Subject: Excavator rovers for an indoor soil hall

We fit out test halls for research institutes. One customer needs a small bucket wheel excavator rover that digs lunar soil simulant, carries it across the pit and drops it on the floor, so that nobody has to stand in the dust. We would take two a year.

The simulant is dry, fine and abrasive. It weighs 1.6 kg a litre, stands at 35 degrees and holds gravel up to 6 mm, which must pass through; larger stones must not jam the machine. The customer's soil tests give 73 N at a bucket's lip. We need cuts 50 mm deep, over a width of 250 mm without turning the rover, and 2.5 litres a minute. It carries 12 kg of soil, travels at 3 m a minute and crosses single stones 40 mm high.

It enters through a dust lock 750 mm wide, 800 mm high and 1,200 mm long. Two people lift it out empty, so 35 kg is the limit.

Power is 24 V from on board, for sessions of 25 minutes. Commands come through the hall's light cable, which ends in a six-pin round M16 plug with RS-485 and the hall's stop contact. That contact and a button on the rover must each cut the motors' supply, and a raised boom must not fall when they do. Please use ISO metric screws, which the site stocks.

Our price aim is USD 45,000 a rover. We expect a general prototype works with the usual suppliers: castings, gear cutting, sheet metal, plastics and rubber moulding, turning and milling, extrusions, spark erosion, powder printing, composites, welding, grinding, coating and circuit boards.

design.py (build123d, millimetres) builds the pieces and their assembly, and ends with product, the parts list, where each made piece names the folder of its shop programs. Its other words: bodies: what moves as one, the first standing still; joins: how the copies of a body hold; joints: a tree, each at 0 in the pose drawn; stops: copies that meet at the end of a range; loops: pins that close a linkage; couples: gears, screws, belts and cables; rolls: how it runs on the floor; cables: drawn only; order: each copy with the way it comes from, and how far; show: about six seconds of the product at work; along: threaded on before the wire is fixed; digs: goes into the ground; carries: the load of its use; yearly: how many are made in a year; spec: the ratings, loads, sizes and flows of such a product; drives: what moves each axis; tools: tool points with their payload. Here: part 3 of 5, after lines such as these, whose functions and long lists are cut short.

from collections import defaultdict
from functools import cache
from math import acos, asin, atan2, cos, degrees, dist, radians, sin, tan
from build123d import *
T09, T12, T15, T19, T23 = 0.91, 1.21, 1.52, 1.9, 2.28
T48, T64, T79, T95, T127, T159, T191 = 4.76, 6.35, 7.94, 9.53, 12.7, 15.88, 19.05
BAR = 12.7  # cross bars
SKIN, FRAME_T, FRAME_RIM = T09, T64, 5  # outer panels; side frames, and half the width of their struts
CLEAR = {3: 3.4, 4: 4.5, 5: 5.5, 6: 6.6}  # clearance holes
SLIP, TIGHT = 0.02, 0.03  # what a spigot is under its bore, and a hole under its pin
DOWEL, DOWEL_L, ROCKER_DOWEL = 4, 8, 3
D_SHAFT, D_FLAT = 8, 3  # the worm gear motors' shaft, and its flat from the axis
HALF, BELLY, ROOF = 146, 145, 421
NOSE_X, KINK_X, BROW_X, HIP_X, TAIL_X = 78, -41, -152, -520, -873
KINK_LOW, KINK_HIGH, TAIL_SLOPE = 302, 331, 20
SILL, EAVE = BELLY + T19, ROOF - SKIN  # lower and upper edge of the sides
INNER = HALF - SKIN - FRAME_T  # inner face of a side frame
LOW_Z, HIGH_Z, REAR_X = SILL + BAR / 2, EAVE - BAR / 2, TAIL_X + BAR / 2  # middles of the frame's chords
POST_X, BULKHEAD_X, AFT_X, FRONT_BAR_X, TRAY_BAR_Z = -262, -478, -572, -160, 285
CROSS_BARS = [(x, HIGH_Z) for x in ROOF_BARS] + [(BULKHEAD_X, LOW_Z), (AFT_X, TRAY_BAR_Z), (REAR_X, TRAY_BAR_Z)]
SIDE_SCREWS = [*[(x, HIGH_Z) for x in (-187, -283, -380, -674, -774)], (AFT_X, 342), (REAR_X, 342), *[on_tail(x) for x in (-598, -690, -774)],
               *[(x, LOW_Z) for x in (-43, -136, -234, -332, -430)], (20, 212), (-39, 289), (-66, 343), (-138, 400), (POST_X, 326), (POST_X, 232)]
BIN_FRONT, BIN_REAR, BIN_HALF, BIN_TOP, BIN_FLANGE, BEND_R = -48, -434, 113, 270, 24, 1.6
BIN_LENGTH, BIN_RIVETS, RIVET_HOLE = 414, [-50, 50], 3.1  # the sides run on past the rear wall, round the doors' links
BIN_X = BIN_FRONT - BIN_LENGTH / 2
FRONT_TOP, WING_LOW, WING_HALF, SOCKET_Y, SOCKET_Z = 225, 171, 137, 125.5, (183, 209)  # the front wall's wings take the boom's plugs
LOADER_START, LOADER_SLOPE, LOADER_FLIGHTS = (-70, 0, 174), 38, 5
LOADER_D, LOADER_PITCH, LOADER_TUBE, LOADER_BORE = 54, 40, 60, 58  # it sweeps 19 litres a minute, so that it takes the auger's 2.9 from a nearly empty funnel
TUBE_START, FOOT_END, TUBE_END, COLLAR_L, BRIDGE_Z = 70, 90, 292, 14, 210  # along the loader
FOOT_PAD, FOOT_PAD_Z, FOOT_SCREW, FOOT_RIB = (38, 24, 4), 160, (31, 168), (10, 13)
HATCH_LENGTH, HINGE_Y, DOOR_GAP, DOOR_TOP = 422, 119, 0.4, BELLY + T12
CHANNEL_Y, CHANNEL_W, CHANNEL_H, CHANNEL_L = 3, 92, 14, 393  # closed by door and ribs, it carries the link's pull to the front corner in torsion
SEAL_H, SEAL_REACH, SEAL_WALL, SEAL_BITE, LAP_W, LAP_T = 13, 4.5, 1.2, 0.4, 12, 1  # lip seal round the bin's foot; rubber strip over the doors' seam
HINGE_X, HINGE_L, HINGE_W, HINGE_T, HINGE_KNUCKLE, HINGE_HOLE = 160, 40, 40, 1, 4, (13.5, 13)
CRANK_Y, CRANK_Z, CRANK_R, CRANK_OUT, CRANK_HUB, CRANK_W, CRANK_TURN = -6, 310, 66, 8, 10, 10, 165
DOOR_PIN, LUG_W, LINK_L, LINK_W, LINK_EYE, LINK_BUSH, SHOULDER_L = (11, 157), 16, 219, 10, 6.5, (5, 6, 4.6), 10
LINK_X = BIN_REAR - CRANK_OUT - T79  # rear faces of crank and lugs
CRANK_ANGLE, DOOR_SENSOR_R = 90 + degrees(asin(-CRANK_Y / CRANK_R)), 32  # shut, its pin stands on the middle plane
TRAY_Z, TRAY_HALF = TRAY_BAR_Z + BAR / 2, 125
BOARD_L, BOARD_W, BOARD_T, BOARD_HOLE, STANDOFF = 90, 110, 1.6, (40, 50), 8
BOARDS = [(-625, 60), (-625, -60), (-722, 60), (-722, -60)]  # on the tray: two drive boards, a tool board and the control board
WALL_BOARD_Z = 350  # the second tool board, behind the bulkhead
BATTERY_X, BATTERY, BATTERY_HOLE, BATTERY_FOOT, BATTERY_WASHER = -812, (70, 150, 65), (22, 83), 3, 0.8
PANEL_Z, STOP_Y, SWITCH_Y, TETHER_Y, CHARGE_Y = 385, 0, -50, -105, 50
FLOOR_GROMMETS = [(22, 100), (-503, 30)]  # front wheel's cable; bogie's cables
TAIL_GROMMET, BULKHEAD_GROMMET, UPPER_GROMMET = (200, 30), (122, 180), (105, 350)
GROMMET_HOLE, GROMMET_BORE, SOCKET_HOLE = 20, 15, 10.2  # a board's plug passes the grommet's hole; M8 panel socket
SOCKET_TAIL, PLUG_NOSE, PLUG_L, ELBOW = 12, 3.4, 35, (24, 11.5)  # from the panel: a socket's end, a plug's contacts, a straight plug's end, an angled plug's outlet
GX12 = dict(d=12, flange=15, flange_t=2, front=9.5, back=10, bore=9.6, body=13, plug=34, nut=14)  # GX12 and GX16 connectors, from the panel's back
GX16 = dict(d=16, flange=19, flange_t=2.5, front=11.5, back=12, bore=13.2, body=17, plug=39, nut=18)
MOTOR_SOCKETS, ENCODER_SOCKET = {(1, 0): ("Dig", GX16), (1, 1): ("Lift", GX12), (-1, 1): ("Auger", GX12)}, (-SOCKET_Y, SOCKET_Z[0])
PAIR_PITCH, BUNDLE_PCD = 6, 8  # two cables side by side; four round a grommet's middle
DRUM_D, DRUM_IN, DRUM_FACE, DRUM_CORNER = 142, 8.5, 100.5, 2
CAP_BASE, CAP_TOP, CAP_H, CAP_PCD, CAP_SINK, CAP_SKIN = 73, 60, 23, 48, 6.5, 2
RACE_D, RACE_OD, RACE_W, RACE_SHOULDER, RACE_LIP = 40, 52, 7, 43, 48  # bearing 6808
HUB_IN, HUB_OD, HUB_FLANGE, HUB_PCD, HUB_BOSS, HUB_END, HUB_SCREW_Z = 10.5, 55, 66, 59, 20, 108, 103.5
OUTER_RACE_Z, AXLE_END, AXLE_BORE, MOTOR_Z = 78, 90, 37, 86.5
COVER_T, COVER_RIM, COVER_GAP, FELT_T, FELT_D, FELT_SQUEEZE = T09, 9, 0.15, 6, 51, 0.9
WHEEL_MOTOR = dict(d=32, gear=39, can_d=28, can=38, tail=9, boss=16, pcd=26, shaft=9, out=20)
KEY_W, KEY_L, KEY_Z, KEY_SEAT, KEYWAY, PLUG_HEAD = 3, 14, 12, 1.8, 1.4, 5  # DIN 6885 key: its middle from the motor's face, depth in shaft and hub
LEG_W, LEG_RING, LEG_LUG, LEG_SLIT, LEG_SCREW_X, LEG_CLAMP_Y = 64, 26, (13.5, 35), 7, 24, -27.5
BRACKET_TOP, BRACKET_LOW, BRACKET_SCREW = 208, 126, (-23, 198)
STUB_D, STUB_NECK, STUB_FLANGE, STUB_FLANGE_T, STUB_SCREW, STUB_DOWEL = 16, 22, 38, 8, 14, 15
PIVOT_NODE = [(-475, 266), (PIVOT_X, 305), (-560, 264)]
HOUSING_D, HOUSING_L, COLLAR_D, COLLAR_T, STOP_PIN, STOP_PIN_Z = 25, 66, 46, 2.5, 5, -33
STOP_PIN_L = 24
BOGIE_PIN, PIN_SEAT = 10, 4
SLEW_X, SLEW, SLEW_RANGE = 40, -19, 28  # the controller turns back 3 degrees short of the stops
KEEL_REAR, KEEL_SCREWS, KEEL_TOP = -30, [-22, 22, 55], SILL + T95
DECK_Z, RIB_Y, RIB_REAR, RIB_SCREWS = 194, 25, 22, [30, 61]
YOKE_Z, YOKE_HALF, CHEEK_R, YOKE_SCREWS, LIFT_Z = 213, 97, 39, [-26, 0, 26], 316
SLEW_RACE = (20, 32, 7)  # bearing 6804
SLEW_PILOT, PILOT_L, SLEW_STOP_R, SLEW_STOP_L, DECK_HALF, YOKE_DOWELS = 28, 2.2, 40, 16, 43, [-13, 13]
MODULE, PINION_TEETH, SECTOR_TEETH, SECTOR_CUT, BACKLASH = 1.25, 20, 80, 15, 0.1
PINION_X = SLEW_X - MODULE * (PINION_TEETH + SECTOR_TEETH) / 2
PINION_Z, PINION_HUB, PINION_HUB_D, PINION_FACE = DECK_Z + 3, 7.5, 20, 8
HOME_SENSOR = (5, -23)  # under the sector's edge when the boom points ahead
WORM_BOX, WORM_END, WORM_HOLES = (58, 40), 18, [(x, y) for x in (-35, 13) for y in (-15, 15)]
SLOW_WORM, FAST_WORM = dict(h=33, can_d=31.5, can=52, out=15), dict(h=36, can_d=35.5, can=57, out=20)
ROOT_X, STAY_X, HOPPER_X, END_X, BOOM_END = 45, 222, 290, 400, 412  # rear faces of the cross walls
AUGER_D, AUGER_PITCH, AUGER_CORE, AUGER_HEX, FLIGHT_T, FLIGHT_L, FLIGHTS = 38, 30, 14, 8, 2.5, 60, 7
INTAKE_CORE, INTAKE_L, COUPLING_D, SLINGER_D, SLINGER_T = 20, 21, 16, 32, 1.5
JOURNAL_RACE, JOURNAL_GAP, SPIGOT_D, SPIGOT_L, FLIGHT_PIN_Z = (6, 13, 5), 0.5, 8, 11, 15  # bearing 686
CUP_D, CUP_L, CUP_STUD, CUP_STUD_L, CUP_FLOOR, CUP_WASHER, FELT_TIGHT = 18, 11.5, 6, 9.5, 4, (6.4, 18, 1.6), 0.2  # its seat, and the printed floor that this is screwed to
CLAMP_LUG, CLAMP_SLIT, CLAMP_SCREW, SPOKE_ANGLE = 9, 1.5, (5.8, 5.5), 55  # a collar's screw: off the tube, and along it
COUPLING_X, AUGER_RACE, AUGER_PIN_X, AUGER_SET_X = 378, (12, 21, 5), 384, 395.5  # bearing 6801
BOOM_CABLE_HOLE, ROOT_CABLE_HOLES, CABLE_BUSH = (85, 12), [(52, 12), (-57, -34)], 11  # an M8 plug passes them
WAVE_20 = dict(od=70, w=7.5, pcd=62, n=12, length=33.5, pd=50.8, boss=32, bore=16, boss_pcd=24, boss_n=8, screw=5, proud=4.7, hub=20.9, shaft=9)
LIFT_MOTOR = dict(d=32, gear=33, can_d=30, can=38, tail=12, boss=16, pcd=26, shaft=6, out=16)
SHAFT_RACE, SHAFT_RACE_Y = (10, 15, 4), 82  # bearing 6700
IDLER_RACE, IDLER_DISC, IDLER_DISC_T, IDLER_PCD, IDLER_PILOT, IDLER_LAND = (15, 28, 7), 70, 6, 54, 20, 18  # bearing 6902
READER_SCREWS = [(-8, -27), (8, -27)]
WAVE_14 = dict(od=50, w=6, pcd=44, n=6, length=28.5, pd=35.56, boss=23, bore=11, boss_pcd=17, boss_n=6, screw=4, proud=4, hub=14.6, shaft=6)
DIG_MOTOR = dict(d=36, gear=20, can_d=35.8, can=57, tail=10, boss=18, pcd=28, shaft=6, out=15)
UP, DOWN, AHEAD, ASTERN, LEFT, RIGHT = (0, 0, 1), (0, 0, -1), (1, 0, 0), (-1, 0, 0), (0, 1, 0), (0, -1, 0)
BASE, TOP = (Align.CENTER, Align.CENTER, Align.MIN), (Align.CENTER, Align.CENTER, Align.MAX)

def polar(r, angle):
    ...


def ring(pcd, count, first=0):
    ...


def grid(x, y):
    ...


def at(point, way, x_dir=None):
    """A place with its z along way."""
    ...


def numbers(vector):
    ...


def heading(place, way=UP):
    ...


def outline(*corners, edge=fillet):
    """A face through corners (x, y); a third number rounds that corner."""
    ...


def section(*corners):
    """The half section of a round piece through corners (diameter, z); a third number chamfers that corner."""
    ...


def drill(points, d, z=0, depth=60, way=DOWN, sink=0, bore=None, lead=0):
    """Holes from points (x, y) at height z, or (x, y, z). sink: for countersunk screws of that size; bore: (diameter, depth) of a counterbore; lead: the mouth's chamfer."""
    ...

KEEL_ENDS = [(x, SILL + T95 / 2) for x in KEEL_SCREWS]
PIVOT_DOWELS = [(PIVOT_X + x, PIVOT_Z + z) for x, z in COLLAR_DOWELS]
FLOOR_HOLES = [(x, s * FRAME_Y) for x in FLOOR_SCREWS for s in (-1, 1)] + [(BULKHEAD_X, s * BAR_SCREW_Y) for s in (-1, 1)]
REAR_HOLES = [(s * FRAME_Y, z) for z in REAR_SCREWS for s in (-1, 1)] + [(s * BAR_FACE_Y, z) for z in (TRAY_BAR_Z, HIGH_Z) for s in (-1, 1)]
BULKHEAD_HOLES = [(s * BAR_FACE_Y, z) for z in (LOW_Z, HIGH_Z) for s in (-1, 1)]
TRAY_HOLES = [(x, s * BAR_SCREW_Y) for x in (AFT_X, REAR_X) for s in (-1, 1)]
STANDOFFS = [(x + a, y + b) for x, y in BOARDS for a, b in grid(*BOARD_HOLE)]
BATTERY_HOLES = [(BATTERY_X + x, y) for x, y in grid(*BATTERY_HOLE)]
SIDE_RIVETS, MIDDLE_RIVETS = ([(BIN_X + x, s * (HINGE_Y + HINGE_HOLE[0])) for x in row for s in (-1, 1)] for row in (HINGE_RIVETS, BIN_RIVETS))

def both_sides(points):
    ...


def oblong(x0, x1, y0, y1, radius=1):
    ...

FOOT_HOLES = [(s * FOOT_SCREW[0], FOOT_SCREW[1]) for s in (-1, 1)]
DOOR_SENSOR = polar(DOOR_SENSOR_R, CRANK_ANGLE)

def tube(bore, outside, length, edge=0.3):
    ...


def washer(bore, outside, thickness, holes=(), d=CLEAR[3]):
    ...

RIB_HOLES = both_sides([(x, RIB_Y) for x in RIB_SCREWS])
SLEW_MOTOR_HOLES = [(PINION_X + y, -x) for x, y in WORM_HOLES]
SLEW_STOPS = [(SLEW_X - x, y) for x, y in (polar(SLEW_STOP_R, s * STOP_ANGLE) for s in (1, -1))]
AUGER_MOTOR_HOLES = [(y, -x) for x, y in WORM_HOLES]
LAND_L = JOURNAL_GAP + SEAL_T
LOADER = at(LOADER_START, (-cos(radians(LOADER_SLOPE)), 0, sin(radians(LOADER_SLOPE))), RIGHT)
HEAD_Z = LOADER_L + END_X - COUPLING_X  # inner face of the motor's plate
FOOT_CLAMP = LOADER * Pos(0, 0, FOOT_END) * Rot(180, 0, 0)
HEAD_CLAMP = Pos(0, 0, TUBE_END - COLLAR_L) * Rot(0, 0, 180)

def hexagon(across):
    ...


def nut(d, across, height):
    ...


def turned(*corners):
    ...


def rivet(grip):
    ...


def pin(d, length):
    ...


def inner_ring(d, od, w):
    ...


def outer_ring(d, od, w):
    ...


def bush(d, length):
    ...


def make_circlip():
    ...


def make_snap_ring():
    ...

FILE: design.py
def grommet(panel, cables):
    """It is slit, and goes round its cables once their plugs have passed the hole. The slit is left out"""
    rim = GROMMET_HOLE + 5
    with BuildPart() as rubber:
        revolve(section((GROMMET_BORE, 2), (rim, 2, 0.8), (rim, 0), (GROMMET_HOLE, 0), (GROMMET_HOLE, -panel), (rim, -panel), (rim, -panel - 2, 0.8), (GROMMET_BORE, -panel - 2)), Axis.Z)
        Cylinder(GROMMET_BORE / 2, 0.8, align=TOP)
        drill(cables, 4)
    return rubber.part


def make_axle_plug():
    """Its ribs are drawn as the axle's bore bends them; its head is drilled for the socket."""
    sleeve, deep = AXLE_BORE - 2.4, 13
    with BuildPart() as plug:
        revolve(section((SOCKET_HOLE, -PLUG_HEAD), (RACE_D - 0.4, -PLUG_HEAD, 1.5), (RACE_D - 0.4, 0), (sleeve, 0), (sleeve, deep), (sleeve - 3.2, deep), (sleeve - 3.2, 0), (SOCKET_HOLE, 0)), Axis.Z)
        for k in range(1, 5):
            add(Pos(0, 0, 2.8 * k - 0.9) * washer(sleeve, AXLE_BORE + 0.1, 0.9))
    return plug.part


def make_lead_socket():
    """M8 panel socket; its flange lies on z = 0."""
    return turned((0, -SOCKET_TAIL), (10, -SOCKET_TAIL, 0.5), (10, 0), (13, 0), (13, 3, 0.5), (8, 3), (8, -4), (0, -4))


def make_straight_plug():
    return turned((0, -PLUG_NOSE), (8, -PLUG_NOSE, 0.5), (8, 3), (9.7, 3), (9.7, 12), (9, 12), (9, 26), (6, PLUG_L), (0, PLUG_L))


def gx_socket(gx):
    """Its flange lies behind the panel, under z = 0."""
    d, flange, back = gx["d"], -gx["flange_t"], -gx["back"]
    return turned((0, back), (d - 4, back), (d - 4, back + 4), (d, back + 4), (d, flange), (gx["flange"], flange), (gx["flange"], 0), (d, 0), (d, gx["front"]), (gx["bore"], gx["front"]), (gx["bore"], 1), (0, 1))


def gx_plug(gx):
    """As screwed on its socket; a heat-shrink sleeve fills its clamp and keeps the dust out."""
    d, sleeve, front, end = gx["d"], gx["bore"] - 0.3, gx["front"], 1 + gx["plug"]
    return turned((0, 1), (sleeve, 1), (sleeve, front), (d, front), (d, 4.5), (gx["flange"], 4.5), (gx["flange"], front + 4, 0.5), (gx["body"], front + 4), (gx["body"], end - 10), (d - 3, end - 6), (d - 3, end), (0, end))


def make_angled_plug():
    reach, height = ELBOW
    with BuildPart() as plug:
        revolve(section((0, -PLUG_NOSE), (8, -PLUG_NOSE, 0.5), (8, 3), (9.7, 3), (9.7, 7), (9, 7), (9, height + 4.5, 1), (0, height + 4.5)), Axis.Z)
        with Locations(at((0, 0, height), LEFT)):
            Cone(4, 3, reach, align=BASE)
    return plug.part


def motor_length(motor):
    return motor["gear"] + motor["can"] + motor["tail"]


def gear_motor(motor):
    """Planetary gear motor: its face lies on z = 0, its encoder or brake at the tail."""
    d, can, gear, end = motor["d"], motor["can_d"], -motor["gear"], -motor_length(motor)
    boss, tail = motor["boss"] - SLIP, [(can, end + motor["tail"]), (can - 3, end + motor["tail"]), (can - 3, end, 0.8)]
    with BuildPart() as case:
        revolve(section((0, 2), (boss, 2), (boss, 0), (d, 0, 0.4), (d, gear), (can, gear), *tail, (0, end)), Axis.Z)
        drill([(0, 0)], motor["shaft"] + 0.1, 2, 9)
        drill(ring(motor["pcd"], 4, 45), 3, 0, 6)
    return case.part


def motor_shaft(d, out, inside, flat):
    """Its flat faces x; one without a flat has a key's seat there."""
    with BuildPart() as shaft:
        revolve(section((0, -inside), (d - SLIP, -inside), (d - SLIP, out, 0.4), (0, out)), Axis.Z)
        if flat:
            with Locations((d / 2 - flat + 2, 0, out)):
                Box(4, d, out - 3, align=TOP, mode=Mode.SUBTRACT)
        else:
            add(key_seat(d) * make_key(KEY_W - SLIP), mode=Mode.SUBTRACT)
    return shaft.part


def key_seat(d):
    return at((d / 2 - KEY_SEAT, 0, KEY_Z), AHEAD, UP)


def make_key(width=KEY_W):
    with BuildPart() as key:
        with BuildSketch():
            SlotOverall(KEY_L, width)
        extrude(amount=KEY_W)
    return key.part


def worm_motor(motor):
    """Worm gear motor: its face lies on z = 0, the motor at -x."""
    length, width = WORM_BOX
    with BuildPart() as case:
        extrude(oblong(WORM_END - length, WORM_END, -width / 2, width / 2, 3), -motor["h"])
        with Locations(at((WORM_END - length, 0, -motor["h"] / 2), ASTERN)):
            Cylinder(motor["can_d"] / 2, motor["can"], align=BASE)
            Cylinder(6, motor["can"] + 2.5, align=BASE)
        Cylinder(6.5, 1, align=BASE)
        drill([(0, 0)], 8.1, 1)
        drill(WORM_HOLES, 4, 0, 7)
    return case.part


def circular_spline(wave):
    with BuildPart() as spline:
        add(tube(1.002 * wave["pd"], wave["od"] - SLIP, wave["w"], 0.5))  # the fine teeth are drawn as smooth faces
        drill(ring(wave["pcd"], wave["n"]), 3.5, wave["w"])
    return spline.part


def cup_floor(wave):
    return round(0.084 * wave["pd"], 1)


def flexspline(wave):
    d, t, boss = 0.993 * wave["pd"], 0.012 * wave["pd"], wave["boss"]
    low = wave["proud"] + wave["w"] - wave["length"]
    with BuildPart() as cup:
        revolve(section((wave["bore"], low), (boss, low), (boss, low + t / 2), (d - 8 * t, low + t / 2), (d - t, low + 4 * t), (d - t, -t), (d, 0), (d, wave["w"]), (d - 3 * t, wave["w"]),
                        (d - 3 * t, low + 4.5 * t), (d - 9 * t, low + 1.5 * t), (boss, low + 1.5 * t), (boss, low + cup_floor(wave)), (wave["bore"], low + cup_floor(wave))), Axis.Z)
        drill(ring(wave["boss_pcd"], wave["boss_n"]), CLEAR[wave["screw"]], 0)
    return cup.part


def wave_generator(wave):
    d, top, w = 0.95 * wave["pd"], wave["w"] + wave["proud"], wave["w"] - 0.3
    with BuildPart() as plug:
        revolve(section((wave["shaft"], 0), (d, 0), (d, w), (0.89 * d, w), (0.89 * d, w / 2), (0.83 * d, w / 2), (0.83 * d, w), (wave["hub"], w), (wave["hub"], top), (wave["shaft"], top)), Axis.Z)
        drill([(wave["hub"] / 2, 0)], 3, top - wave["proud"] / 2, wave["hub"] / 2, ASTERN)
    return plug.part


def hinge_leaf(way, knuckles):
    """A leaf toward way along x, its back on z = 0; the pin runs along y."""
    with BuildPart() as leaf:
        extrude(oblong(way * (HINGE_KNUCKLE / 2 + 0.2), way * HINGE_W / 2, -HINGE_L / 2, HINGE_L / 2, 0.5), HINGE_T)
        for y0, y1 in knuckles:
            extrude(outline((0, y0), (way * HINGE_KNUCKLE, y0), (way * HINGE_KNUCKLE, y1), (0, y1)), HINGE_T)
            with Locations(at((0, y0, HINGE_KNUCKLE / 2), LEFT)):
                Cylinder(HINGE_KNUCKLE / 2, y1 - y0, align=BASE)
        drill([(way * HINGE_HOLE[0], s * HINGE_HOLE[1]) for s in (-1, 1)], RIVET_HOLE, HINGE_T)
    return leaf.part


def make_fixed_leaf():
    with BuildPart() as leaf:
        add(hinge_leaf(-1, [(-HINGE_L / 2, -7), (7, HINGE_L / 2)]))
        with Locations(at((0, 0, HINGE_KNUCKLE / 2), LEFT)):
            Cylinder(0.95, HINGE_L)
    return leaf.part


def make_door_leaf():
    with BuildPart() as leaf:
        add(hinge_leaf(1, [(-6.9, 6.9)]))
        drill([(0, HINGE_L / 2, HINGE_KNUCKLE / 2)], 2, way=RIGHT)
    return leaf.part


def make_bin_seal():
    """Four mitred lengths, stuck to the bin's walls above z = 0; the shut doors bend its lip up by 2."""
    root = SEAL_H - 8
    profile = outline((0, SEAL_H), (0, root), (SEAL_REACH - SEAL_WALL, -SEAL_BITE), (SEAL_REACH, SEAL_BITE), (SEAL_WALL, root + 0.5), (SEAL_WALL, SEAL_H))
    path = Wire.make_polygon([(BIN_X, -BIN_HALF), *[(x, s * BIN_HALF) for x, s in ((BIN_FRONT, -1), (BIN_FRONT, 1), (BIN_REAR, 1), (BIN_REAR, -1))]])
    with BuildPart() as seal:
        sweep(Plane.YZ.offset(BIN_X) * Pos(-BIN_HALF, 0) * profile, path, transition=Transition.RIGHT)
    return seal.part


def make_shoulder_screw():
    with BuildPart() as screw:
        revolve(section((0, -7.5), (4, -7.5, 0.4), (4, 0), (5 - SLIP, 0), (5 - SLIP, SHOULDER_L), (9, SHOULDER_L), (9, SHOULDER_L + 4, 0.4), (0, SHOULDER_L + 4)), Axis.Z)
        extrude(Pos(0, 0, SHOULDER_L + 4) * hexagon(2.5), -2.5, mode=Mode.SUBTRACT)
    return screw.part


def make_battery():
    length, width, height = BATTERY
    with BuildPart() as pack:
        extrude(oblong(-length / 2, length / 2, -width / 2, width / 2, 5), height)
        extrude(oblong(-length / 2 + 5, length / 2 - 5, -BATTERY_HOLE[1] - 7, BATTERY_HOLE[1] + 7, 3), BATTERY_FOOT)
        drill(grid(*BATTERY_HOLE), CLEAR[4], BATTERY_FOOT)
    return pack.part


def make_stop_button():
    return turned((0, -30), (15.5, -30), (15.5, -10), (16, -10), (16, 0), (20, 0), (20, 5), (12, 5), (12, 13), (30, 13), (30, 24, 2), (20, 27), (0, 27))


def make_tether_socket():
    return turned((0, -12), (13, -12), (13, -9), (16, -9), (16, 0), (19, 0), (19, 2.5), (16, 2.5), (16, 9), (13.2, 9), (13.2, -2), (0, -2))


def make_charge_socket():
    return turned((0, -13), (6.5, -13), (6.5, -8), (8, -8), (8, 0), (10, 0), (10, 2), (5.6, 2), (5.6, -7), (0, -7))


def make_main_switch():
    with BuildPart() as switch:
        revolve(section((0, 0), (12, 0), (12, 11), (4, 11), (6, 27, 1), (0, 27)), Axis.Z)
        Box(16, 29, 18, align=TOP)
    return switch.part


def make_encoder_head():
    with BuildPart() as head:
        extrude(oblong(-13, 13, -31, -15), 3)
        drill(READER_SCREWS, CLEAR[3], 3)
    return head.part


def make_tie_mount():
    with BuildPart() as mount:
        extrude(oblong(-12.5, 12.5, -12.5, 12.5, 2), 1.5)
        Box(5, 11, 9, align=BASE)
        drill([(5, 0, 5)], 5.5, way=ASTERN)
    return mount.part


def threads(d, pitch, points, z0, z1, male=False):
    return [{"male": male, "d": d, "pitch": pitch, "from": [*p, z0], "to": [*p, z1]} for p in points]


def bought(name, material, finish, grams, **more):
    return {"bought": name, "material": material, "finish": finish, "grams": grams, **more}


def planetary(title, motor, name, finish, grams, flat=0.5):
    return {f"{title} motor": (lambda: gear_motor(motor), bought(name, "steel", finish, grams, threads=threads(3, 0.5, ring(motor["pcd"], 4, 45), 0, -6))),
            f"{title} motor shaft": (lambda: motor_shaft(motor["shaft"], motor["out"], 7, flat), bought(name, "steel C45", "steel", 6))}


def worm(title, motor, name, grams):
    return {f"{title} motor": (lambda: worm_motor(motor), bought(name, "zinc alloy", "grey zinc steel", grams, threads=threads(4, 0.7, WORM_HOLES, 0, -7))),
            f"{title} motor shaft": (lambda: motor_shaft(D_SHAFT, motor["out"], motor["h"], D_SHAFT / 2 - D_FLAT), bought(name, "steel C45", "steel", 19))}


def strain_wave(title, wave, name, grams):
    z = wave["w"] + wave["proud"] / 2
    tap = [{"male": False, "d": 3, "pitch": 0.5, "from": [wave["hub"] / 2, 0, z], "to": [wave["shaft"] / 2, 0, z]}]
    return {f"{title} circular spline": (lambda: circular_spline(wave), bought(name, "cast iron", "grey steel", grams[0])),
            f"{title} flexspline": (lambda: flexspline(wave), bought(name, "alloy steel", "bright steel", grams[1])),
            f"{title} wave generator": (lambda: wave_generator(wave), bought(name, "bearing steel", "bright steel", grams[2], threads=tap))}

def connector(title, gx, pins, grams):
    d, rating = gx["d"], f"{pins} pins, 125 V, 5 A"
    return {f"{title} socket": (lambda: gx_socket(gx), bought(f"GX aviation connector, {d} mm panel socket, {rating}", "zinc alloy", "nickel", grams[0], threads=threads(d, 1, [(0, 0)], 0, gx["front"], True))),
            f"{title} plug": (lambda: gx_plug(gx), bought(f"GX aviation plug GX{d}-{pins}, {rating}", "zinc alloy", "nickel", grams[1], threads=threads(d, 1, [(0, 0)], 4.5, gx["front"]))),
            f"GX{d} nut": (lambda: nut(d, gx["nut"], 2), bought(f"panel nut M{d} x 1", "brass", "nickel", grams[2], threads=threads(d, 1, [(0, 0)], 0, 2)))}


def bearing(number, size, name, grams):
    return {f"Bearing {number} inner": (lambda: inner_ring(*size), bought(name, "bearing steel", "ground steel", 0.4 * grams)),
            f"Bearing {number} outer": (lambda: outer_ring(*size), bought(name, "bearing steel", "ground steel", 0.6 * grams))}


RIVET_GRIPS = {"Hinge rivet": HINGE_T + T19 + T12, "Door rivet": HINGE_T + T12, "Bin rivet": T19 + T12, "Bucket rivet": 2 * T19, "Ring rivet": T19 + T15}
BOUGHT = {
    **planetary("Wheel", WHEEL_MOTOR, "high-torque planetary gear motor 32 mm, 24 V 10 W, 636 to 1, 7 rpm, 6 N m, 9 mm keyed shaft, encoder", "steel", 280, flat=0),
    **planetary("Lift", LIFT_MOTOR, "planetary gear motor 32 mm, 24 V 15 W, 71 to 1, 84 rpm, 0.8 N m, with spring-applied brake 24 V 5 W, 0.03 N m", "dark grey paint", 280),
    **planetary("Dig", DIG_MOTOR, "planetary gear motor 36 mm, 24 V 60 W, 3.7 to 1, 2000 rpm, 0.16 N m, encoder", "dark grey paint", 390),
    **worm("Slew", SLOW_WORM, "worm gear motor 24 V 12 W, 10 rpm, 3.5 N m, 8 mm D shaft, encoder", 390),
    **worm("Door", SLOW_WORM, "worm gear motor 24 V 12 W, 4 rpm, 9 N m, 8 mm D shaft, encoder", 390),
    **worm("Auger", FAST_WORM, "worm gear motor 24 V 50 W, 240 rpm, 1 N m, 8 mm D shaft", 480),
    **strain_wave("Lift", WAVE_20, "strain wave reducer, high-torque cup component set 20, 100 to 1, 52 N m, peak 107", (130, 56, 84)),
    **strain_wave("Dig", WAVE_14, "strain wave reducer, high-torque cup component set 14, 100 to 1, 10 N m", (45, 18, 27)),
    **bearing(6808, (RACE_D, RACE_OD, RACE_W), "sealed ball bearing 6808-2RS, 40 x 52 x 7", 33),
    **bearing(6804, SLEW_RACE, "sealed ball bearing 6804-2RS, 20 x 32 x 7", 18),
    **bearing(6902, IDLER_RACE, "sealed ball bearing 6902-2RS, 15 x 28 x 7", 16),
    **bearing(6801, AUGER_RACE, "sealed ball bearing 6801-2RS, 12 x 21 x 5", 6),
    **bearing(6700, SHAFT_RACE, "sealed ball bearing 6700-2RS, 10 x 15 x 4", 2),
    **bearing(686, JOURNAL_RACE, "sealed ball bearing 686-2RS, 6 x 13 x 5", 2.7),
    **{name: (lambda grip=grip: rivet(grip), {"bought": f"RIVET 3x{grip:.3g}", "finish": "aluminium"}) for name, grip in RIVET_GRIPS.items()},
    "Bogie bush": (lambda: bush(BOGIE_PIN, 7), bought("flanged plain bush 10 x 12 x 7, flange 18, plastic", "filled pa6 with solid lubricant", "dark grey plastic", 0.56)),
    "Rocker bush": (lambda: bush(STUB_D, 12), bought("flanged plain bush 16 x 18 x 12, flange 24, plastic", "filled pa6 with solid lubricant", "dark grey plastic", 1.2)),
    "Circlip": (make_circlip, bought("shaft circlip DIN 471 16 x 1, groove 15.2 x 1.1", "spring steel", "blackened spring steel", 0.76, flexible=True)),
    "Snap ring": (make_snap_ring, bought("flat wire shaft circlip 40 x 1, groove 38.6 x 1.1", "spring steel", "blackened spring steel", 2.2, flexible=True)),
    "Stop pin": (lambda: pin(STOP_PIN, STOP_PIN_L), bought("hardened dowel pin 5 m6 x 24, steel, ISO 8734", "hardened steel, 60 HRC", "ground steel", 3.7)),
    "Slew stop": (lambda: pin(STOP_PIN, SLEW_STOP_L), bought("hardened dowel pin 5 m6 x 16, steel, ISO 8734", "hardened steel, 60 HRC", "ground steel", 2.5)),
    "Rocker dowel": (lambda: pin(ROCKER_DOWEL, 14), {"bought": "ISO2338 3x14"}),
    "Dowel": (lambda: pin(DOWEL, DOWEL_L), {"bought": "ISO2338 4x8"}),
    "Key": (make_key, bought("parallel key DIN6885 A 3 x 3 x 14, steel C45", "steel C45", "steel", 0.9)),
    "Link bush": (lambda: washer(*LINK_BUSH), bought("plain bush 5 x 6 x 4.6, plastic", "filled pa6 with solid lubricant", "dark grey plastic", 0.06)),
    "Auger pin": (lambda: washer(1.5, 2.5, INTAKE_CORE), bought("spring pin ISO 8752 2.5 x 20", "spring steel", "blackened spring steel", 0.5)),
    "Flight pin": (lambda: washer(1.5, 2.5, AUGER_CORE), bought("spring pin ISO 8752 2.5 x 14", "spring steel", "blackened spring steel", 0.35)),
    "Cup washer": (lambda: washer(*CUP_WASHER), bought("large washer ISO 7093 M6, 6.4 x 18 x 1.6", "steel", "zinc steel", 2.8)),
    "Cup nut": (lambda: nut(CUP_STUD, 10, 3), {"bought": "ISO4035 M6"}),
    "Bin seal": (make_bin_seal, bought("self-adhesive lip seal profile 15 x 1.2, EPDM, cut to length and mitred", "rubber EPDM", "black rubber", 25, flexible=True)),
    "Nut M3": (lambda: nut(3, 5.5, 2.4), {"bought": "ISO4032 M3"}),
    "Nylon washer": (lambda: washer(4.3, 9, BATTERY_WASHER), {"bought": "NYLON M4"}),
    "Nut M4": (lambda: nut(4, 7, 3.2), {"bought": "ISO4032 M4"}),
    "Trunnion nut": (lambda: nut(12, 18, 10.8), {"bought": "ISO4032 M12", "finish": "brass"}),
    "Standoff": (lambda: washer(3, 4.2, STANDOFF), {"bought": "STANDOFF M3x8"}),
    "Shoulder screw": (make_shoulder_screw, bought("shoulder screw 5 x 10, M4, 12.9", "alloy steel", "blackened steel", 4, threads=threads(4, 0.7, [(0, 0)], 0, -7.5, True))),
    "Hinge leaf": (make_fixed_leaf, bought("butt hinge 40 x 40 x 1, stainless, 2 holes a leaf", "stainless steel", "stainless steel", 8.5)),
    "Door leaf": (make_door_leaf, bought("butt hinge 40 x 40 x 1, stainless, 2 holes a leaf", "stainless steel", "stainless steel", 6.5)),
    "Floor grommet": (lambda: grommet(T19, [(0, 0)]), bought("slit rubber grommet for a 20 mm hole, 1 cable, 2 mm panel", "rubber", "black rubber", 1.9, flexible=True)),
    "Bogie grommet": (lambda: grommet(T19, ring(PAIR_PITCH, 2)), bought("slit rubber grommet for a 20 mm hole, 2 cables, 2 mm panel", "rubber", "black rubber", 1.9, flexible=True)),
    "Tail grommet": (lambda: grommet(SKIN, [(0, 0)]), bought("slit rubber grommet for a 20 mm hole, 1 cable, 1 mm panel", "rubber", "black rubber", 1.8, flexible=True)),
    "Bulkhead grommet": (lambda: grommet(T12, ring(BUNDLE_PCD, 4)), bought("slit rubber grommet for a 20 mm hole, 4 cables, 1.2 mm panel", "rubber", "black rubber", 1.8, flexible=True)),
    "Upper grommet": (lambda: grommet(T12, ring(BUNDLE_PCD, 3)), bought("slit rubber grommet for a 20 mm hole, 3 cables, 1.2 mm panel", "rubber", "black rubber", 1.8, flexible=True)),
    "Lead socket": (make_lead_socket, bought("circular connector M8, 6 pins, panel, front mount, with leads, 30 V, 1.5 A", "brass", "nickel", 5,
                                             threads=threads(10, 0.75, [(0, 0)], 0, -SOCKET_TAIL, True) + threads(8, 1, [(0, 0)], 3, -4))),
    "Socket nut": (lambda: nut(10, 12, 2.5), bought("panel nut M10 x 0.75", "brass", "nickel", 1, threads=threads(10, 0.75, [(0, 0)], 0, 2.5))),
    **{f"{kind.capitalize()} plug": (shape, bought(f"circular cable plug M8, 6 pins, {kind}, moulded on its lead, 30 V, 1.5 A", "tpu", "black plastic", 5, threads=threads(8, 1, [(0, 0)], 3, -PLUG_NOSE, True)))
       for kind, shape in (("straight", make_straight_plug), ("angled", make_angled_plug))},
    **connector("Dig", GX16, 7, (11.5, 23.4, 1.4)),
    **connector("Lift", GX12, 4, (6.2, 12.6, 1)),
    **connector("Auger", GX12, 2, (6, 12.3, 1)),
    "Axle plug": (make_axle_plug, bought("ribbed tube end plug for tube dia. 40 x 1-2.5", "polyethylene", "black plastic", 7.1)),
    "Cable bush": (lambda: turned((7.5, 1), (CABLE_BUSH + 3, 1), (CABLE_BUSH + 3, 0), (CABLE_BUSH + 0.6, 0), (CABLE_BUSH + 0.6, -T64, 0.6), (7.5, -T64)), bought("slit rubber push-in cable bush for an 11 mm hole", "rubber", "black rubber", 0.4)),
    "Tie mount": (make_tie_mount, bought("adhesive cable mount 25 x 25", "pa6", "#e8e2c8 plastic", 1.5)),
    "Battery": (make_battery, bought("lithium-ion battery pack 24 V 8 Ah, 20 A, in a hard case with feet, with protection board, thermistor, fuse and a charge lead", "abs", "black plastic", 1150)),
    "Stop button": (make_stop_button, bought("latching red mushroom stop switch, M16, 2 NC, 24 V 3 A", "pa6", "red plastic", 16, threads=threads(16, 1, [(0, 0)], 0, -10, True))),
    "Tether socket": (make_tether_socket, bought("round panel socket M16, 6 pins, 5 A", "zinc alloy", "nickel", 12, threads=threads(16, 1, [(0, 0)], 0, -9, True))),
    "Charge socket": (make_charge_socket, {"bought": "JACK 5.5x2.1"}),
    "Panel nut": (lambda: nut(16, 19, 3), bought("panel nut M16 x 1", "brass", "nickel", 2.5, threads=threads(16, 1, [(0, 0)], 0, 3))),
    "Main switch": (make_main_switch, bought("toggle switch M12, on-off, 24 V 20 A", "phenolic", "nickel", 25, threads=threads(12, 0.75, [(0, 0)], 0, 11, True))),
    "Switch nut": (lambda: nut(12, 14, 2.5), bought("panel nut M12 x 0.75", "brass", "nickel", 1.2, threads=threads(12, 0.75, [(0, 0)], 0, 2.5))),
    "Home sensor": (lambda: pin(8, 30), bought("inductive proximity switch M8 x 1, 3 mm, NPN, 10 to 30 V", "brass", "nickel", 10, threads=threads(8, 1, [(0, 0)], 0, 30, True))),
    "Panel nut M8": (lambda: nut(8, 13, 3), bought("panel nut M8 x 1", "brass", "nickel", 2, threads=threads(8, 1, [(0, 0)], 0, 3))),
    "Encoder ring": (lambda: washer(IDLER_LAND + 0.1, 41, 1.5), bought("magnetic ring 18 x 41 for an absolute encoder", "stainless steel", "dark grey steel", 10)),
    "Encoder head": (make_encoder_head, bought("absolute magnetic encoder read head, 5 V", "FR4", "green plastic", 3)),
}


@cache
def standard(name):
    return BOUGHT[name][0]()


# ======== Putting it together; screws, set screws and nuts go in with medium thread locker, and the reducers are packed with their grease

PLACES, BODIES, SCREWS = defaultdict(list), defaultdict(list, body=[]), {}
JOINS, JOINTS, LOOPS, DRIVES, STOPS, COUPLES, WHEELS = [], [], [], [], [], [], []
HERE, OVER = Location(), Rot(180, 0, 0)
SIDES = {"right": -1, "left": 1}


def flank(s, y, thickness=0):
    """For a plate drawn as seen from the right, with its inner face y from the middle on side s."""
    return at((0, s * y + thickness * (s > 0), 0), RIGHT, AHEAD)


def outward(s, x, y, z):
    return at((x, s * y, z), (0, s, 0), (-s, 0, 0))


def across(s, y, points, way=1):
    return [at((x, s * y, z), (0, s * way, 0)) for x, z in points]


def flat(z, points, way=UP, on=HERE):
    return [on * at((x, y, z), way) for x, y in points]


def wall(x, y=0):
    return at((x, y, 0), AHEAD, LEFT)


def join(how, copies, *others):
    JOINS.extend([copy, other, how] for copy in ([copies] if isinstance(copies, str) else copies) for other in others)


def hinge(name, on, moves, place, **more):
    JOINTS.append({"name": name, "type": "hinge", "on": on, "moves": moves, "at": numbers(place.position), "axis": heading(place), **more})


class Group:
    """Pieces in the order in which they go together, placed in the group's own frame."""

    def __init__(self, name, frame=HERE, body="body"):
        self.name, self.frame, self.body, self.steps = name, frame, body, []

    def copy(self, piece, place, body=None):
        PLACES[piece].append(self.frame * place)
        BODIES[body or self.body].append(f"{piece}-{len(PLACES[piece])}")
        return BODIES[body or self.body][-1]

    def step(self, copies, way, travel):
        self.steps.append({"put": copies, "from": heading(self.frame, way), "travel": travel} if self.steps else {"put": copies})

    def via(self, *moves):
        """The last step's pieces go in round a corner: straight moves, from their place outward."""
        self.steps[-1] = {"put": self.steps[-1]["put"], "path": [heading(self.frame, move) for move in moves]}

    def put(self, piece, places=HERE, way=UP, travel=120, body=None):
        copies = [self.copy(piece, place, body) for place in (places if isinstance(places, list) else [places])]
        self.step(copies, way, travel)
        return list(copies) if isinstance(places, list) else copies[0]

    def unit(self, pieces, place, bodies, way=UP, travel=120, turn=0):
        """The fixed and the moving part of a bought unit."""
        copies = [self.copy(pieces[0], place, bodies[0]), self.copy(pieces[1], place * Rot(0, 0, turn), bodies[1])]
        self.step(copies, way, travel)
        return copies

    def bearing(self, number, place, inner, outer, way=UP, travel=120):
        return self.unit([f"Bearing {number} inner", f"Bearing {number} outer"], place, [inner, outer], way, travel)

    def motor(self, title, place, rotor, way=DOWN, travel=120, turn=0):
        return self.unit([f"{title} motor", f"{title} motor shaft"], place, [self.body, rotor], way, travel, turn)

    def screws(self, kind, d, length, places, body=None):
        piece = f"{SCREW_NAMES[kind]} screw M{d}x{length}"
        SCREWS[piece] = (kind, d, length)
        return self.put(piece, places, heading(places[0]), length + 10, body)

    def sockets(self, places, panel):
        """M8 sockets, each with its nut behind the panel."""
        self.put("Lead socket", places, heading(places[0]), 25)
        self.put("Socket nut", [place * Pos(0, 0, -panel) * OVER for place in places], heading(places[0], DOWN), 15)

    def take(self, groups, way=UP, travel=120):
        for group in groups if isinstance(groups, list) else [groups]:
            self.steps.append({"group": group.name, "steps": group.steps})
            self.step([f"@{group.name}"], way, travel)


SCREW_NAMES = {"cap": "Cap", "button": "Button", "sunk": "Countersunk", "set": "Set"}


def set_screw(tip, length, z):
    """Along x, with its tip on a shaft's flat."""
    return at((tip + length, 0, z), AHEAD)


WHEEL_SOCKET = Pos(0, 0, -T95 - PLUG_HEAD) * Rot(0, 180, 0)


def mount_wheel(rover, name, frame, carrier):
    """Builds a road wheel and clamps its axle in the leg."""
    wheel = Group(name, frame, carrier)
    wheel.put("Axle")
    motor = wheel.motor("Wheel", Pos(0, 0, MOTOR_Z), name)
    wheel.screws("sunk", 3, 8, flat(AXLE_END, ring(WHEEL_MOTOR["pcd"], 4, 45)))
    axle = f"Axle-{len(PLACES['Axle'])}"
    stopper = Group(f"{name} socket", frame, carrier)
    join("press", stopper.put("Axle plug", Pos(0, 0, -T95)), axle)
    stopper.sockets([WHEEL_SOCKET], PLUG_HEAD)
    wheel.take(stopper, DOWN)
    join("press", wheel.put("Key", Pos(0, 0, MOTOR_Z) * key_seat(WHEEL_MOTOR["shaft"]), AHEAD, 30, name), motor[1])
    wheel.bearing(6808, Pos(0, 0, OUTER_RACE_Z), carrier, name, DOWN)
    wheel.put("Bearing spacer", Pos(0, 0, HUB_IN + RACE_W), DOWN)
    wheel.put("Wheel hub", body=name)
    wheel.screws("set", 4, 4, [set_screw(WHEEL_MOTOR["shaft"] / 2 - KEY_SEAT + KEY_W, 4, HUB_SCREW_Z)], name)
    wheel.bearing(6808, Pos(0, 0, HUB_IN), carrier, name, DOWN)
    cover = wheel.put("Drum cover", Pos(0, 0, HUB_IN - COVER_T), DOWN, body=name)
    wheel.screws("button", 3, 6, flat(HUB_IN - COVER_T, ring(HUB_PCD, 3), DOWN), name)
    wheel.put("Felt ring", Pos(0, 0, HUB_IN - COVER_T - FELT_T), DOWN)
    wheel.put("Seal sleeve", HERE, DOWN)
    drum = wheel.put("Drum", Pos(0, 0, DRUM_FACE) * OVER, body=name)
    tread = wheel.put("Tread", Pos(0, 0, DRUM_IN), body=name)
    join("glue", [tread, cover], drum)
    wheel.put("Hub cap", Pos(0, 0, DRUM_FACE), body=name)
    wheel.screws("cap", 4, 25, flat(DRUM_FACE + CAP_H - CAP_SINK, ring(CAP_PCD, 4, 45)), name)
    rover.take(wheel, heading(frame))
    rover.screws("cap", 4, 25, [frame * at((LEG_LUG[0], LEG_CLAMP_Y, -T95 / 2), AHEAD)], carrier)
    rover.put("Angled plug", frame * WHEEL_SOCKET, heading(frame, DOWN), 30, carrier)
    hinge(name, carrier, name, at(frame.position, LEFT))
    DRIVES.append({"joint": name, "by": motor, "rated": 6, "peak": 8, "speed": 42})
    WHEELS.append([name, tread])
    return axle


def pedestal():
    group = Group("pedestal")
    group.put("Keel", Pos(0, 0, SILL))
    for s in SIDES.values():
        group.put("Rib", Pos(0, 0, KEEL_TOP) * flank(s, RIB_Y - T95 / 2, T95))
    group.screws("sunk", 4, 16, flat(SILL, RIB_HOLES, DOWN))
    group.put("Pilot tube", Pos(SLEW_X, 0, KEEL_TOP))
    drive = Group("slew drive", Pos(PINION_X, 0, DECK_Z) * Rot(0, 0, -90))
    turn = 180 - 180 / PINION_TEETH - SLEW * SECTOR_TEETH / PINION_TEETH
    motor = drive.motor("Slew", HERE, "slew pinion", turn=turn)
    drive.put("Pinion", Pos(0, 0, PINION_Z - DECK_Z) * Rot(0, 0, turn), body="slew pinion")
    drive.screws("set", 4, 6, [Rot(0, 0, turn) * set_screw(D_FLAT, 6, PINION_Z - DECK_Z + PINION_HUB / 2)], "slew pinion")
    deck = Group("deck")
    plate = deck.put("Deck", Pos(0, 0, DECK_Z))
    stops = deck.put("Slew stop", flat(YOKE_Z - 1 - SLEW_STOP_L, SLEW_STOPS))
    join("press", stops, plate)
    STOPS.extend({"joint": "slew", "at": s * SLEW_RANGE - SLEW, "between": ["Sector-1", stop]} for s, stop in zip((-1, 1), stops))
    deck.take(drive, DOWN)
    deck.screws("sunk", 4, 16, flat(DECK_Z + T95, SLEW_MOTOR_HOLES))
    deck.put("Home sensor", Pos(*HOME_SENSOR, YOKE_Z - T79 - 31), DOWN)
    deck.put("Panel nut M8", Pos(*HOME_SENSOR, DECK_Z - 3), DOWN)
    group.take(deck)
    group.screws("sunk", 4, 16, flat(DECK_Z + T95, RIB_HOLES))
    group.bearing(6804, Pos(SLEW_X, 0, DECK_Z + T95 - SLEW_RACE[2]), "yoke", "body")
    hinge("slew pinion", "body", "slew pinion", Pos(PINION_X, 0, DECK_Z))
    COUPLES.append({"follows": "slew pinion", "drive": "slew", "ratio": -SECTOR_TEETH / PINION_TEETH, "between": ["Pinion-1", "Sector-1"]})
    DRIVES.append({"joint": "slew", "by": motor, "rated": 13, "peak": 26, "speed": 15, "brake": True})  # the worm locks itself; there is no separate brake
    return group


def electrics():
    group, top = Group("electrics"), TRAY_Z + T15
    tray = group.put("Tray", Pos(0, 0, TRAY_Z))
    join("press", group.put("Standoff", [Pos(x, y, TRAY_Z) for x, y in STANDOFFS], DOWN), tray)
    group.put("Cross bar", [Pos(x, 0, TRAY_BAR_Z) for x in (AFT_X, REAR_X)], DOWN)
    group.screws("button", 3, 8, flat(top, TRAY_HOLES))
    group.put("Drive board", [Pos(x, y, TRAY_Z + STANDOFF) for x, y in BOARDS[:2]])
    group.put("Tool board", Pos(*BOARDS[2], TRAY_Z + STANDOFF))
    group.put("Control board", Pos(*BOARDS[3], TRAY_Z + STANDOFF))
    group.screws("button", 3, 6, flat(TRAY_Z + STANDOFF + BOARD_T, STANDOFFS))
    group.put("Battery", Pos(BATTERY_X, 0, top))
    group.put("Nylon washer", flat(top + BATTERY_FOOT, BATTERY_HOLES))
    group.screws("cap", 4, 10, flat(top + BATTERY_FOOT + BATTERY_WASHER, BATTERY_HOLES))
    group.put("Nut M4", flat(TRAY_Z, BATTERY_HOLES, DOWN), DOWN)
    return group


BULKHEAD_FACE = BULKHEAD_X + BAR / 2 + T12
WALL_BOARD = at((BULKHEAD_FACE - STANDOFF, 0, WALL_BOARD_Z), ASTERN, UP)


def bulkhead():
    group, holes = Group("bulkhead"), grid(*BOARD_HOLE)
    sheet = group.put("Bulkhead", wall(BULKHEAD_FACE - T12))
    join("press", group.put("Standoff", flat(-STANDOFF, holes, on=WALL_BOARD), AHEAD), sheet)
    group.put("Tool board", WALL_BOARD, ASTERN)
    group.screws("button", 3, 6, flat(BOARD_T, holes, on=WALL_BOARD))
    return group


def auger_drive(group, plate, rotor, turn, aside=0):
    """Felt, motor and coupling on a plate that is T95 thick and stands on z = 0; the motor lies toward y, the coupling's pin at the angle turn."""
    join("press", group.put("Auger felt", HERE, DOWN, 25), plate)
    motor = group.motor("Auger", at((0, 0, T95), DOWN, RIGHT), rotor, UP, turn=270 - turn)
    group.screws("sunk", 4, 16, flat(0, AUGER_MOTOR_HOLES, DOWN))
    if aside:
        group.via((0, 0, -18), (-aside, 0, 0))
    coupling = group.put("Auger coupling", Pos(0, 0, COUPLING_X - END_X) * Rot(0, 0, turn), DOWN, body=rotor)
    group.screws("set", 4, 5, [Rot(0, 0, turn) * set_screw(D_FLAT, 5, AUGER_SET_X - END_X)], rotor)
    DRIVES.append({"joint": rotor, "by": motor, "rated": 1, "peak": 1.2, "speed": 1440})
    return coupling


def auger_screw(name, frame, count, pitch, carrier):
    """Flights, felt and bearing on their shaft; the first flight is pinned to it, and keeps the others off the felt. Gives the group, and the felt."""
    group = Group(name, frame, name)
    bar = group.put(f"{name.title()} shaft")
    for k in range(count):
        group.put(f"{name.title()} flight", Pos(0, 0, k * FLIGHT_L) * Rot(0, 0, 360 * k * FLIGHT_L / pitch), UP, count * FLIGHT_L + SPIGOT_L + 10)
    join("press", group.put("Flight pin", at((0, -AUGER_CORE / 2, FLIGHT_PIN_Z), LEFT), RIGHT, 30), bar)
    felt = group.put("Journal felt", Pos(0, 0, -LAND_L), DOWN, 30, carrier)
    join("press", group.bearing(686, Pos(0, 0, -LAND_L - JOURNAL_RACE[2]), name, carrier, DOWN, 30)[0], bar)
    return group, felt


def journal_cup(group, mouth):
    cup = group.put("Journal cup", mouth, heading(mouth), 30)
    under = mouth * Pos(0, 0, -CUP_L - CUP_FLOOR) * OVER
    group.put("Cup washer", under, heading(under), 6)
    group.put("Cup nut", under * Pos(0, 0, CUP_WASHER[2]), heading(under), 6)
    return cup


def clamp_screw(group, place, d):
    middle = place * Pos(0, d / 2 + CLAMP_SCREW[0], CLAMP_SCREW[1])
    group.screws("cap", 3, 12, [middle * at((CLAMP_LUG / 2, 0, 0), AHEAD)])
    group.put("Nut M3", middle * at((-CLAMP_LUG / 2, 0, 0), ASTERN, UP), heading(place, ASTERN), 10)


def fit_loader(group):
    """The tube only slides through the bridge: with the foot's clamp slackened, tube, screw and head draw out upward, and the cup lies free."""
    foot, up = Group("loader foot"), heading(LOADER)
    boot = foot.put("Loader foot")
    cup = journal_cup(foot, LOADER * Pos(0, 0, -JOURNAL_GAP))
    group.take(foot, DOWN)
    group.screws("button", 3, 10, [at((BIN_FRONT + T19, y, z), AHEAD) for y, z in FOOT_HOLES])
    group.put("Nut M3", [at((BIN_FRONT - FOOT_PAD[2], y, z), ASTERN, UP) for y, z in FOOT_HOLES], ASTERN, 10)
    pipe = group.put("Loader tube", LOADER * Pos(0, 0, TUBE_START), up, 190)
    join("clamp", boot, pipe)
    clamp_screw(group, FOOT_CLAMP, LOADER_TUBE)
    screw, felt = auger_screw("loader", LOADER * Rot(0, 0, -90), LOADER_FLIGHTS, LOADER_PITCH, "body")
    group.take(screw, up, 320)
    join("press", felt, cup)
    head = Group("loader head", LOADER)
    hood = head.put("Loader head")
    join("clamp", hood, pipe)
    clamp_screw(head, HEAD_CLAMP, LOADER_TUBE)
    head.frame = LOADER * Pos(0, 0, HEAD_Z) * Rot(0, 0, 90)
    coupling = auger_drive(head, hood, "loader", 180)
    group.take(head, up, 60)
    join("press", group.put("Auger pin", head.frame * at((-INTAKE_CORE / 2, 0, AUGER_PIN_X - END_X), AHEAD), heading(head.frame, ASTERN), 30, "loader"), coupling)
    hinge("loader", "body", "loader", LOADER * OVER)


CRANK = at((BIN_REAR, CRANK_Y, CRANK_Z), ASTERN, RIGHT)
ENCODER_PLACE = wall(BIN_FRONT) * Pos(*ENCODER_SOCKET, T19)
MOTOR_PLACES = [(title, gx, wall(BIN_FRONT) * Pos(s * SOCKET_Y, SOCKET_Z[k])) for (s, k), (title, gx) in MOTOR_SOCKETS.items()]


def soil_bin():
    group = Group("bin")
    sides = [Pos(BIN_X, s * BIN_HALF, SILL) * Rot(0, 0, s * 90) for s in SIDES.values()]
    first = group.put("Bin side", sides[0])
    walls = [group.put("Bin rear", CRANK, LEFT), group.put("Loader bridge", LOADER * Pos(0, 0, BRIDGE_Z), LEFT)]
    second = group.put("Bin side", sides[1], LEFT)
    front = group.put("Bin front", wall(BIN_FRONT), AHEAD)
    join("weld", [first, second], *walls, front)
    group.sockets([ENCODER_PLACE], T19)
    for title, gx, place in MOTOR_PLACES:
        group.put(f"{title} socket", place, ASTERN, 25)
        group.put(f"GX{gx['d']} nut", place * Pos(0, 0, T19), AHEAD, 25)
    fit_loader(group)
    join("glue", group.put("Bin seal", Pos(0, 0, DOOR_TOP), DOWN), first, second, walls[0], front)

    group.frame, turn = CRANK, CRANK_ANGLE - 180
    motor = group.motor("Door", HERE, "door crank", travel=18, turn=turn)
    group.screws("button", 4, 8, flat(T19, WORM_HOLES))
    group.put("Home sensor", Pos(*DOOR_SENSOR, CRANK_OUT - 31))
    group.put("Panel nut M8", Pos(*DOOR_SENSOR, T19))
    group.put("Panel nut M8", Pos(*DOOR_SENSOR, -3), DOWN, 25)
    group.put("Door crank", Pos(0, 0, CRANK_OUT) * Rot(0, 0, turn), body="door crank")
    group.screws("set", 4, 6, [Rot(0, 0, turn) * set_screw(D_FLAT, 6, CRANK_OUT + T79 - T127 / 2)], "door crank")
    hinge("door crank", "body", "door crank", CRANK, range=[0, CRANK_TURN])
    DRIVES.append({"joint": "door crank", "by": motor, "rated": 9, "peak": 10, "speed": 24})
    return group


def belly():
    group = Group("belly")
    group.put("Floor", Pos(0, 0, BELLY))
    group.take(soil_bin())
    group.put("Bin rivet", flat(SILL + T12, MIDDLE_RIVETS))
    for piece, place in zip(("Floor grommet", "Bogie grommet"), FLOOR_GROMMETS):
        group.put(piece, flat(SILL, both_sides([place])))
    for side, s in SIDES.items():
        name, seats = f"{side} door", [at((BIN_X + a * HINGE_X, s * HINGE_Y, BELLY), DOWN, (0, -s, 0)) for a in (-1, 1)]
        holes = lambda way: [place for seat in seats for place in flat(HINGE_T, [(way * HINGE_HOLE[0], b * HINGE_HOLE[1]) for b in (-1, 1)], on=seat)]
        door, start = Group(name, body=name), Pos(LINK_X + T64 + T23, s * (CHANNEL_Y + CHANNEL_W / 2), BELLY)
        leaf = door.put("Door", Pos(BIN_X, 0, BELLY) if s > 0 else Pos(BIN_X, 0, DOOR_TOP) * OVER)
        channel = door.put("Door channel", start, DOWN)
        ribs = door.put("Door rib", [start * wall(x) for x in (-T23, CHANNEL_L)], DOWN)
        join("weld", ribs, channel, leaf)
        join("weld", channel, leaf)
        join("weld", door.put("Door lug", at((LINK_X + T64, s * DOOR_PIN[0], DOOR_PIN[1]), ASTERN, RIGHT)), ribs[0])
        for seat in seats:
            door.unit(["Hinge leaf", "Door leaf"], seat, ["body", name], DOWN)
        door.put("Door rivet", holes(1), DOWN)
        if s < 0:
            join("glue", door.put("Lap strip", Pos(0, 0, DOOR_TOP)), leaf)
        group.take(door, DOWN)
        group.put("Hinge rivet", holes(-1), DOWN)
        hinge(name, "body", name, at((BIN_X, s * HINGE_Y, BELLY - HINGE_KNUCKLE / 2), (s, 0, 0)))

    top, layers = CRANK * Pos(*polar(CRANK_R, CRANK_ANGLE), CRANK_OUT + T79), [SHOULDER_L * f - T48 / 2 for f in (0.25, 0.75)]
    for k, (side, s) in enumerate(SIDES.items()):
        name, foot = f"{side} link", at((LINK_X, s * DOOR_PIN[0], DOOR_PIN[1]), ASTERN, RIGHT)
        link = Group(name, at(top.position, ASTERN, foot.position - top.position) * Pos(0, 0, layers[k]), name)
        bar = link.put("Door link")
        join("press", link.put("Link bush", flat((T48 - LINK_BUSH[2]) / 2, [(0, 0), (LINK_L, 0)])), bar)
        if not k:
            group.take(link, ASTERN)
        group.put("Link spacer", foot * Pos(0, 0, layers[1 - k]), ASTERN, body=f"{side} door")
        if k:
            group.take(link, ASTERN)
        group.put("Shoulder screw", foot, ASTERN, body=f"{side} door")
        hinge(name, "door crank", name, top)
        LOOPS.append({"between": [name, f"{side} door"], "at": numbers(foot.position), "axis": ASTERN})
    group.put("Shoulder screw", top, ASTERN, body="door crank")
    return group


def rear_panel():
    group = Group("rear panel", at((TAIL_X, 0, 0), ASTERN, RIGHT))
    group.put("Rear panel")
    for piece, y in (("Stop button", STOP_Y), ("Tether socket", TETHER_Y)):
        group.put(piece, Pos(-y, PANEL_Z, SKIN))
        group.put("Panel nut", Pos(-y, PANEL_Z, -3), DOWN)
    group.put("Main switch", Pos(-SWITCH_Y, PANEL_Z), DOWN)
    group.put("Switch nut", Pos(-SWITCH_Y, PANEL_Z, SKIN))
    group.put("Charge socket", Pos(-CHARGE_Y, PANEL_Z, SKIN))
    group.put("Panel nut M8", Pos(-CHARGE_Y, PANEL_Z, -3), DOWN)
    return group


TAIL = at((HIP_X, 0, SILL), (-sin(radians(TAIL_SLOPE)), 0, -cos(radians(TAIL_SLOPE))), (-cos(radians(TAIL_SLOPE)), 0, sin(radians(TAIL_SLOPE))))


def build_body(rover):
    rover.take(pedestal())
    for s in SIDES.values():
        out = (0, s, 0)
        frame = rover.put("Side frame", flank(s, INNER, FRAME_T), out)
        join("press", rover.put("Dowel", across(s, HALF + COLLAR_T - DOWEL_L - 0.1, PIVOT_DOWELS), out), frame)
        rover.put("Side panel", flank(s, HALF - SKIN, SKIN), out)
        rover.screws("button", 3, 6, across(s, HALF, SIDE_SCREWS))
        rover.screws("button", 4, 6, across(s, HALF, PIVOT_NODE))
        rover.screws("button", 4, 20, across(s, HALF, KEEL_ENDS[2:]))
        rover.put("Right bracket" if s < 0 else "Left bracket", flank(s, HALF), out)
        rover.screws("sunk", 4, 25, across(s, HALF + T64, KEEL_ENDS[:2]))
        rover.screws("sunk", 5, 14, across(s, HALF + T64, [BRACKET_SCREW]))
    rover.take(electrics(), UP, 150)
    for bars, way in ((CROSS_BARS[-2:], None), (CROSS_BARS[-3:-2], DOWN), (CROSS_BARS[:-3], UP)):
        if way:
            rover.put("Cross bar", [Pos(x, 0, z) for x, z in bars], way)
        for s in SIDES.values():
            rover.screws("button", 4, 20, across(s, HALF, bars))
    rover.take(bulkhead(), AHEAD)
    rover.screws("button", 3, 6, [at((BULKHEAD_FACE, y, z), AHEAD) for y, z in BULKHEAD_HOLES])
    rover.put("Bulkhead grommet", [at((BULKHEAD_FACE, s * BULKHEAD_GROMMET[0], BULKHEAD_GROMMET[1]), AHEAD, LEFT) for s in SIDES.values()], AHEAD)
    rover.put("Upper grommet", at((BULKHEAD_FACE, *UPPER_GROMMET), AHEAD, LEFT), AHEAD)
    rover.take(rear_panel(), ASTERN)
    rover.screws("button", 3, 6, [at((TAIL_X - SKIN, y, z), ASTERN) for y, z in REAR_HOLES])
    rover.take(belly(), DOWN, 280)
    rover.screws("button", 3, 8, flat(BELLY, FLOOR_HOLES, DOWN))
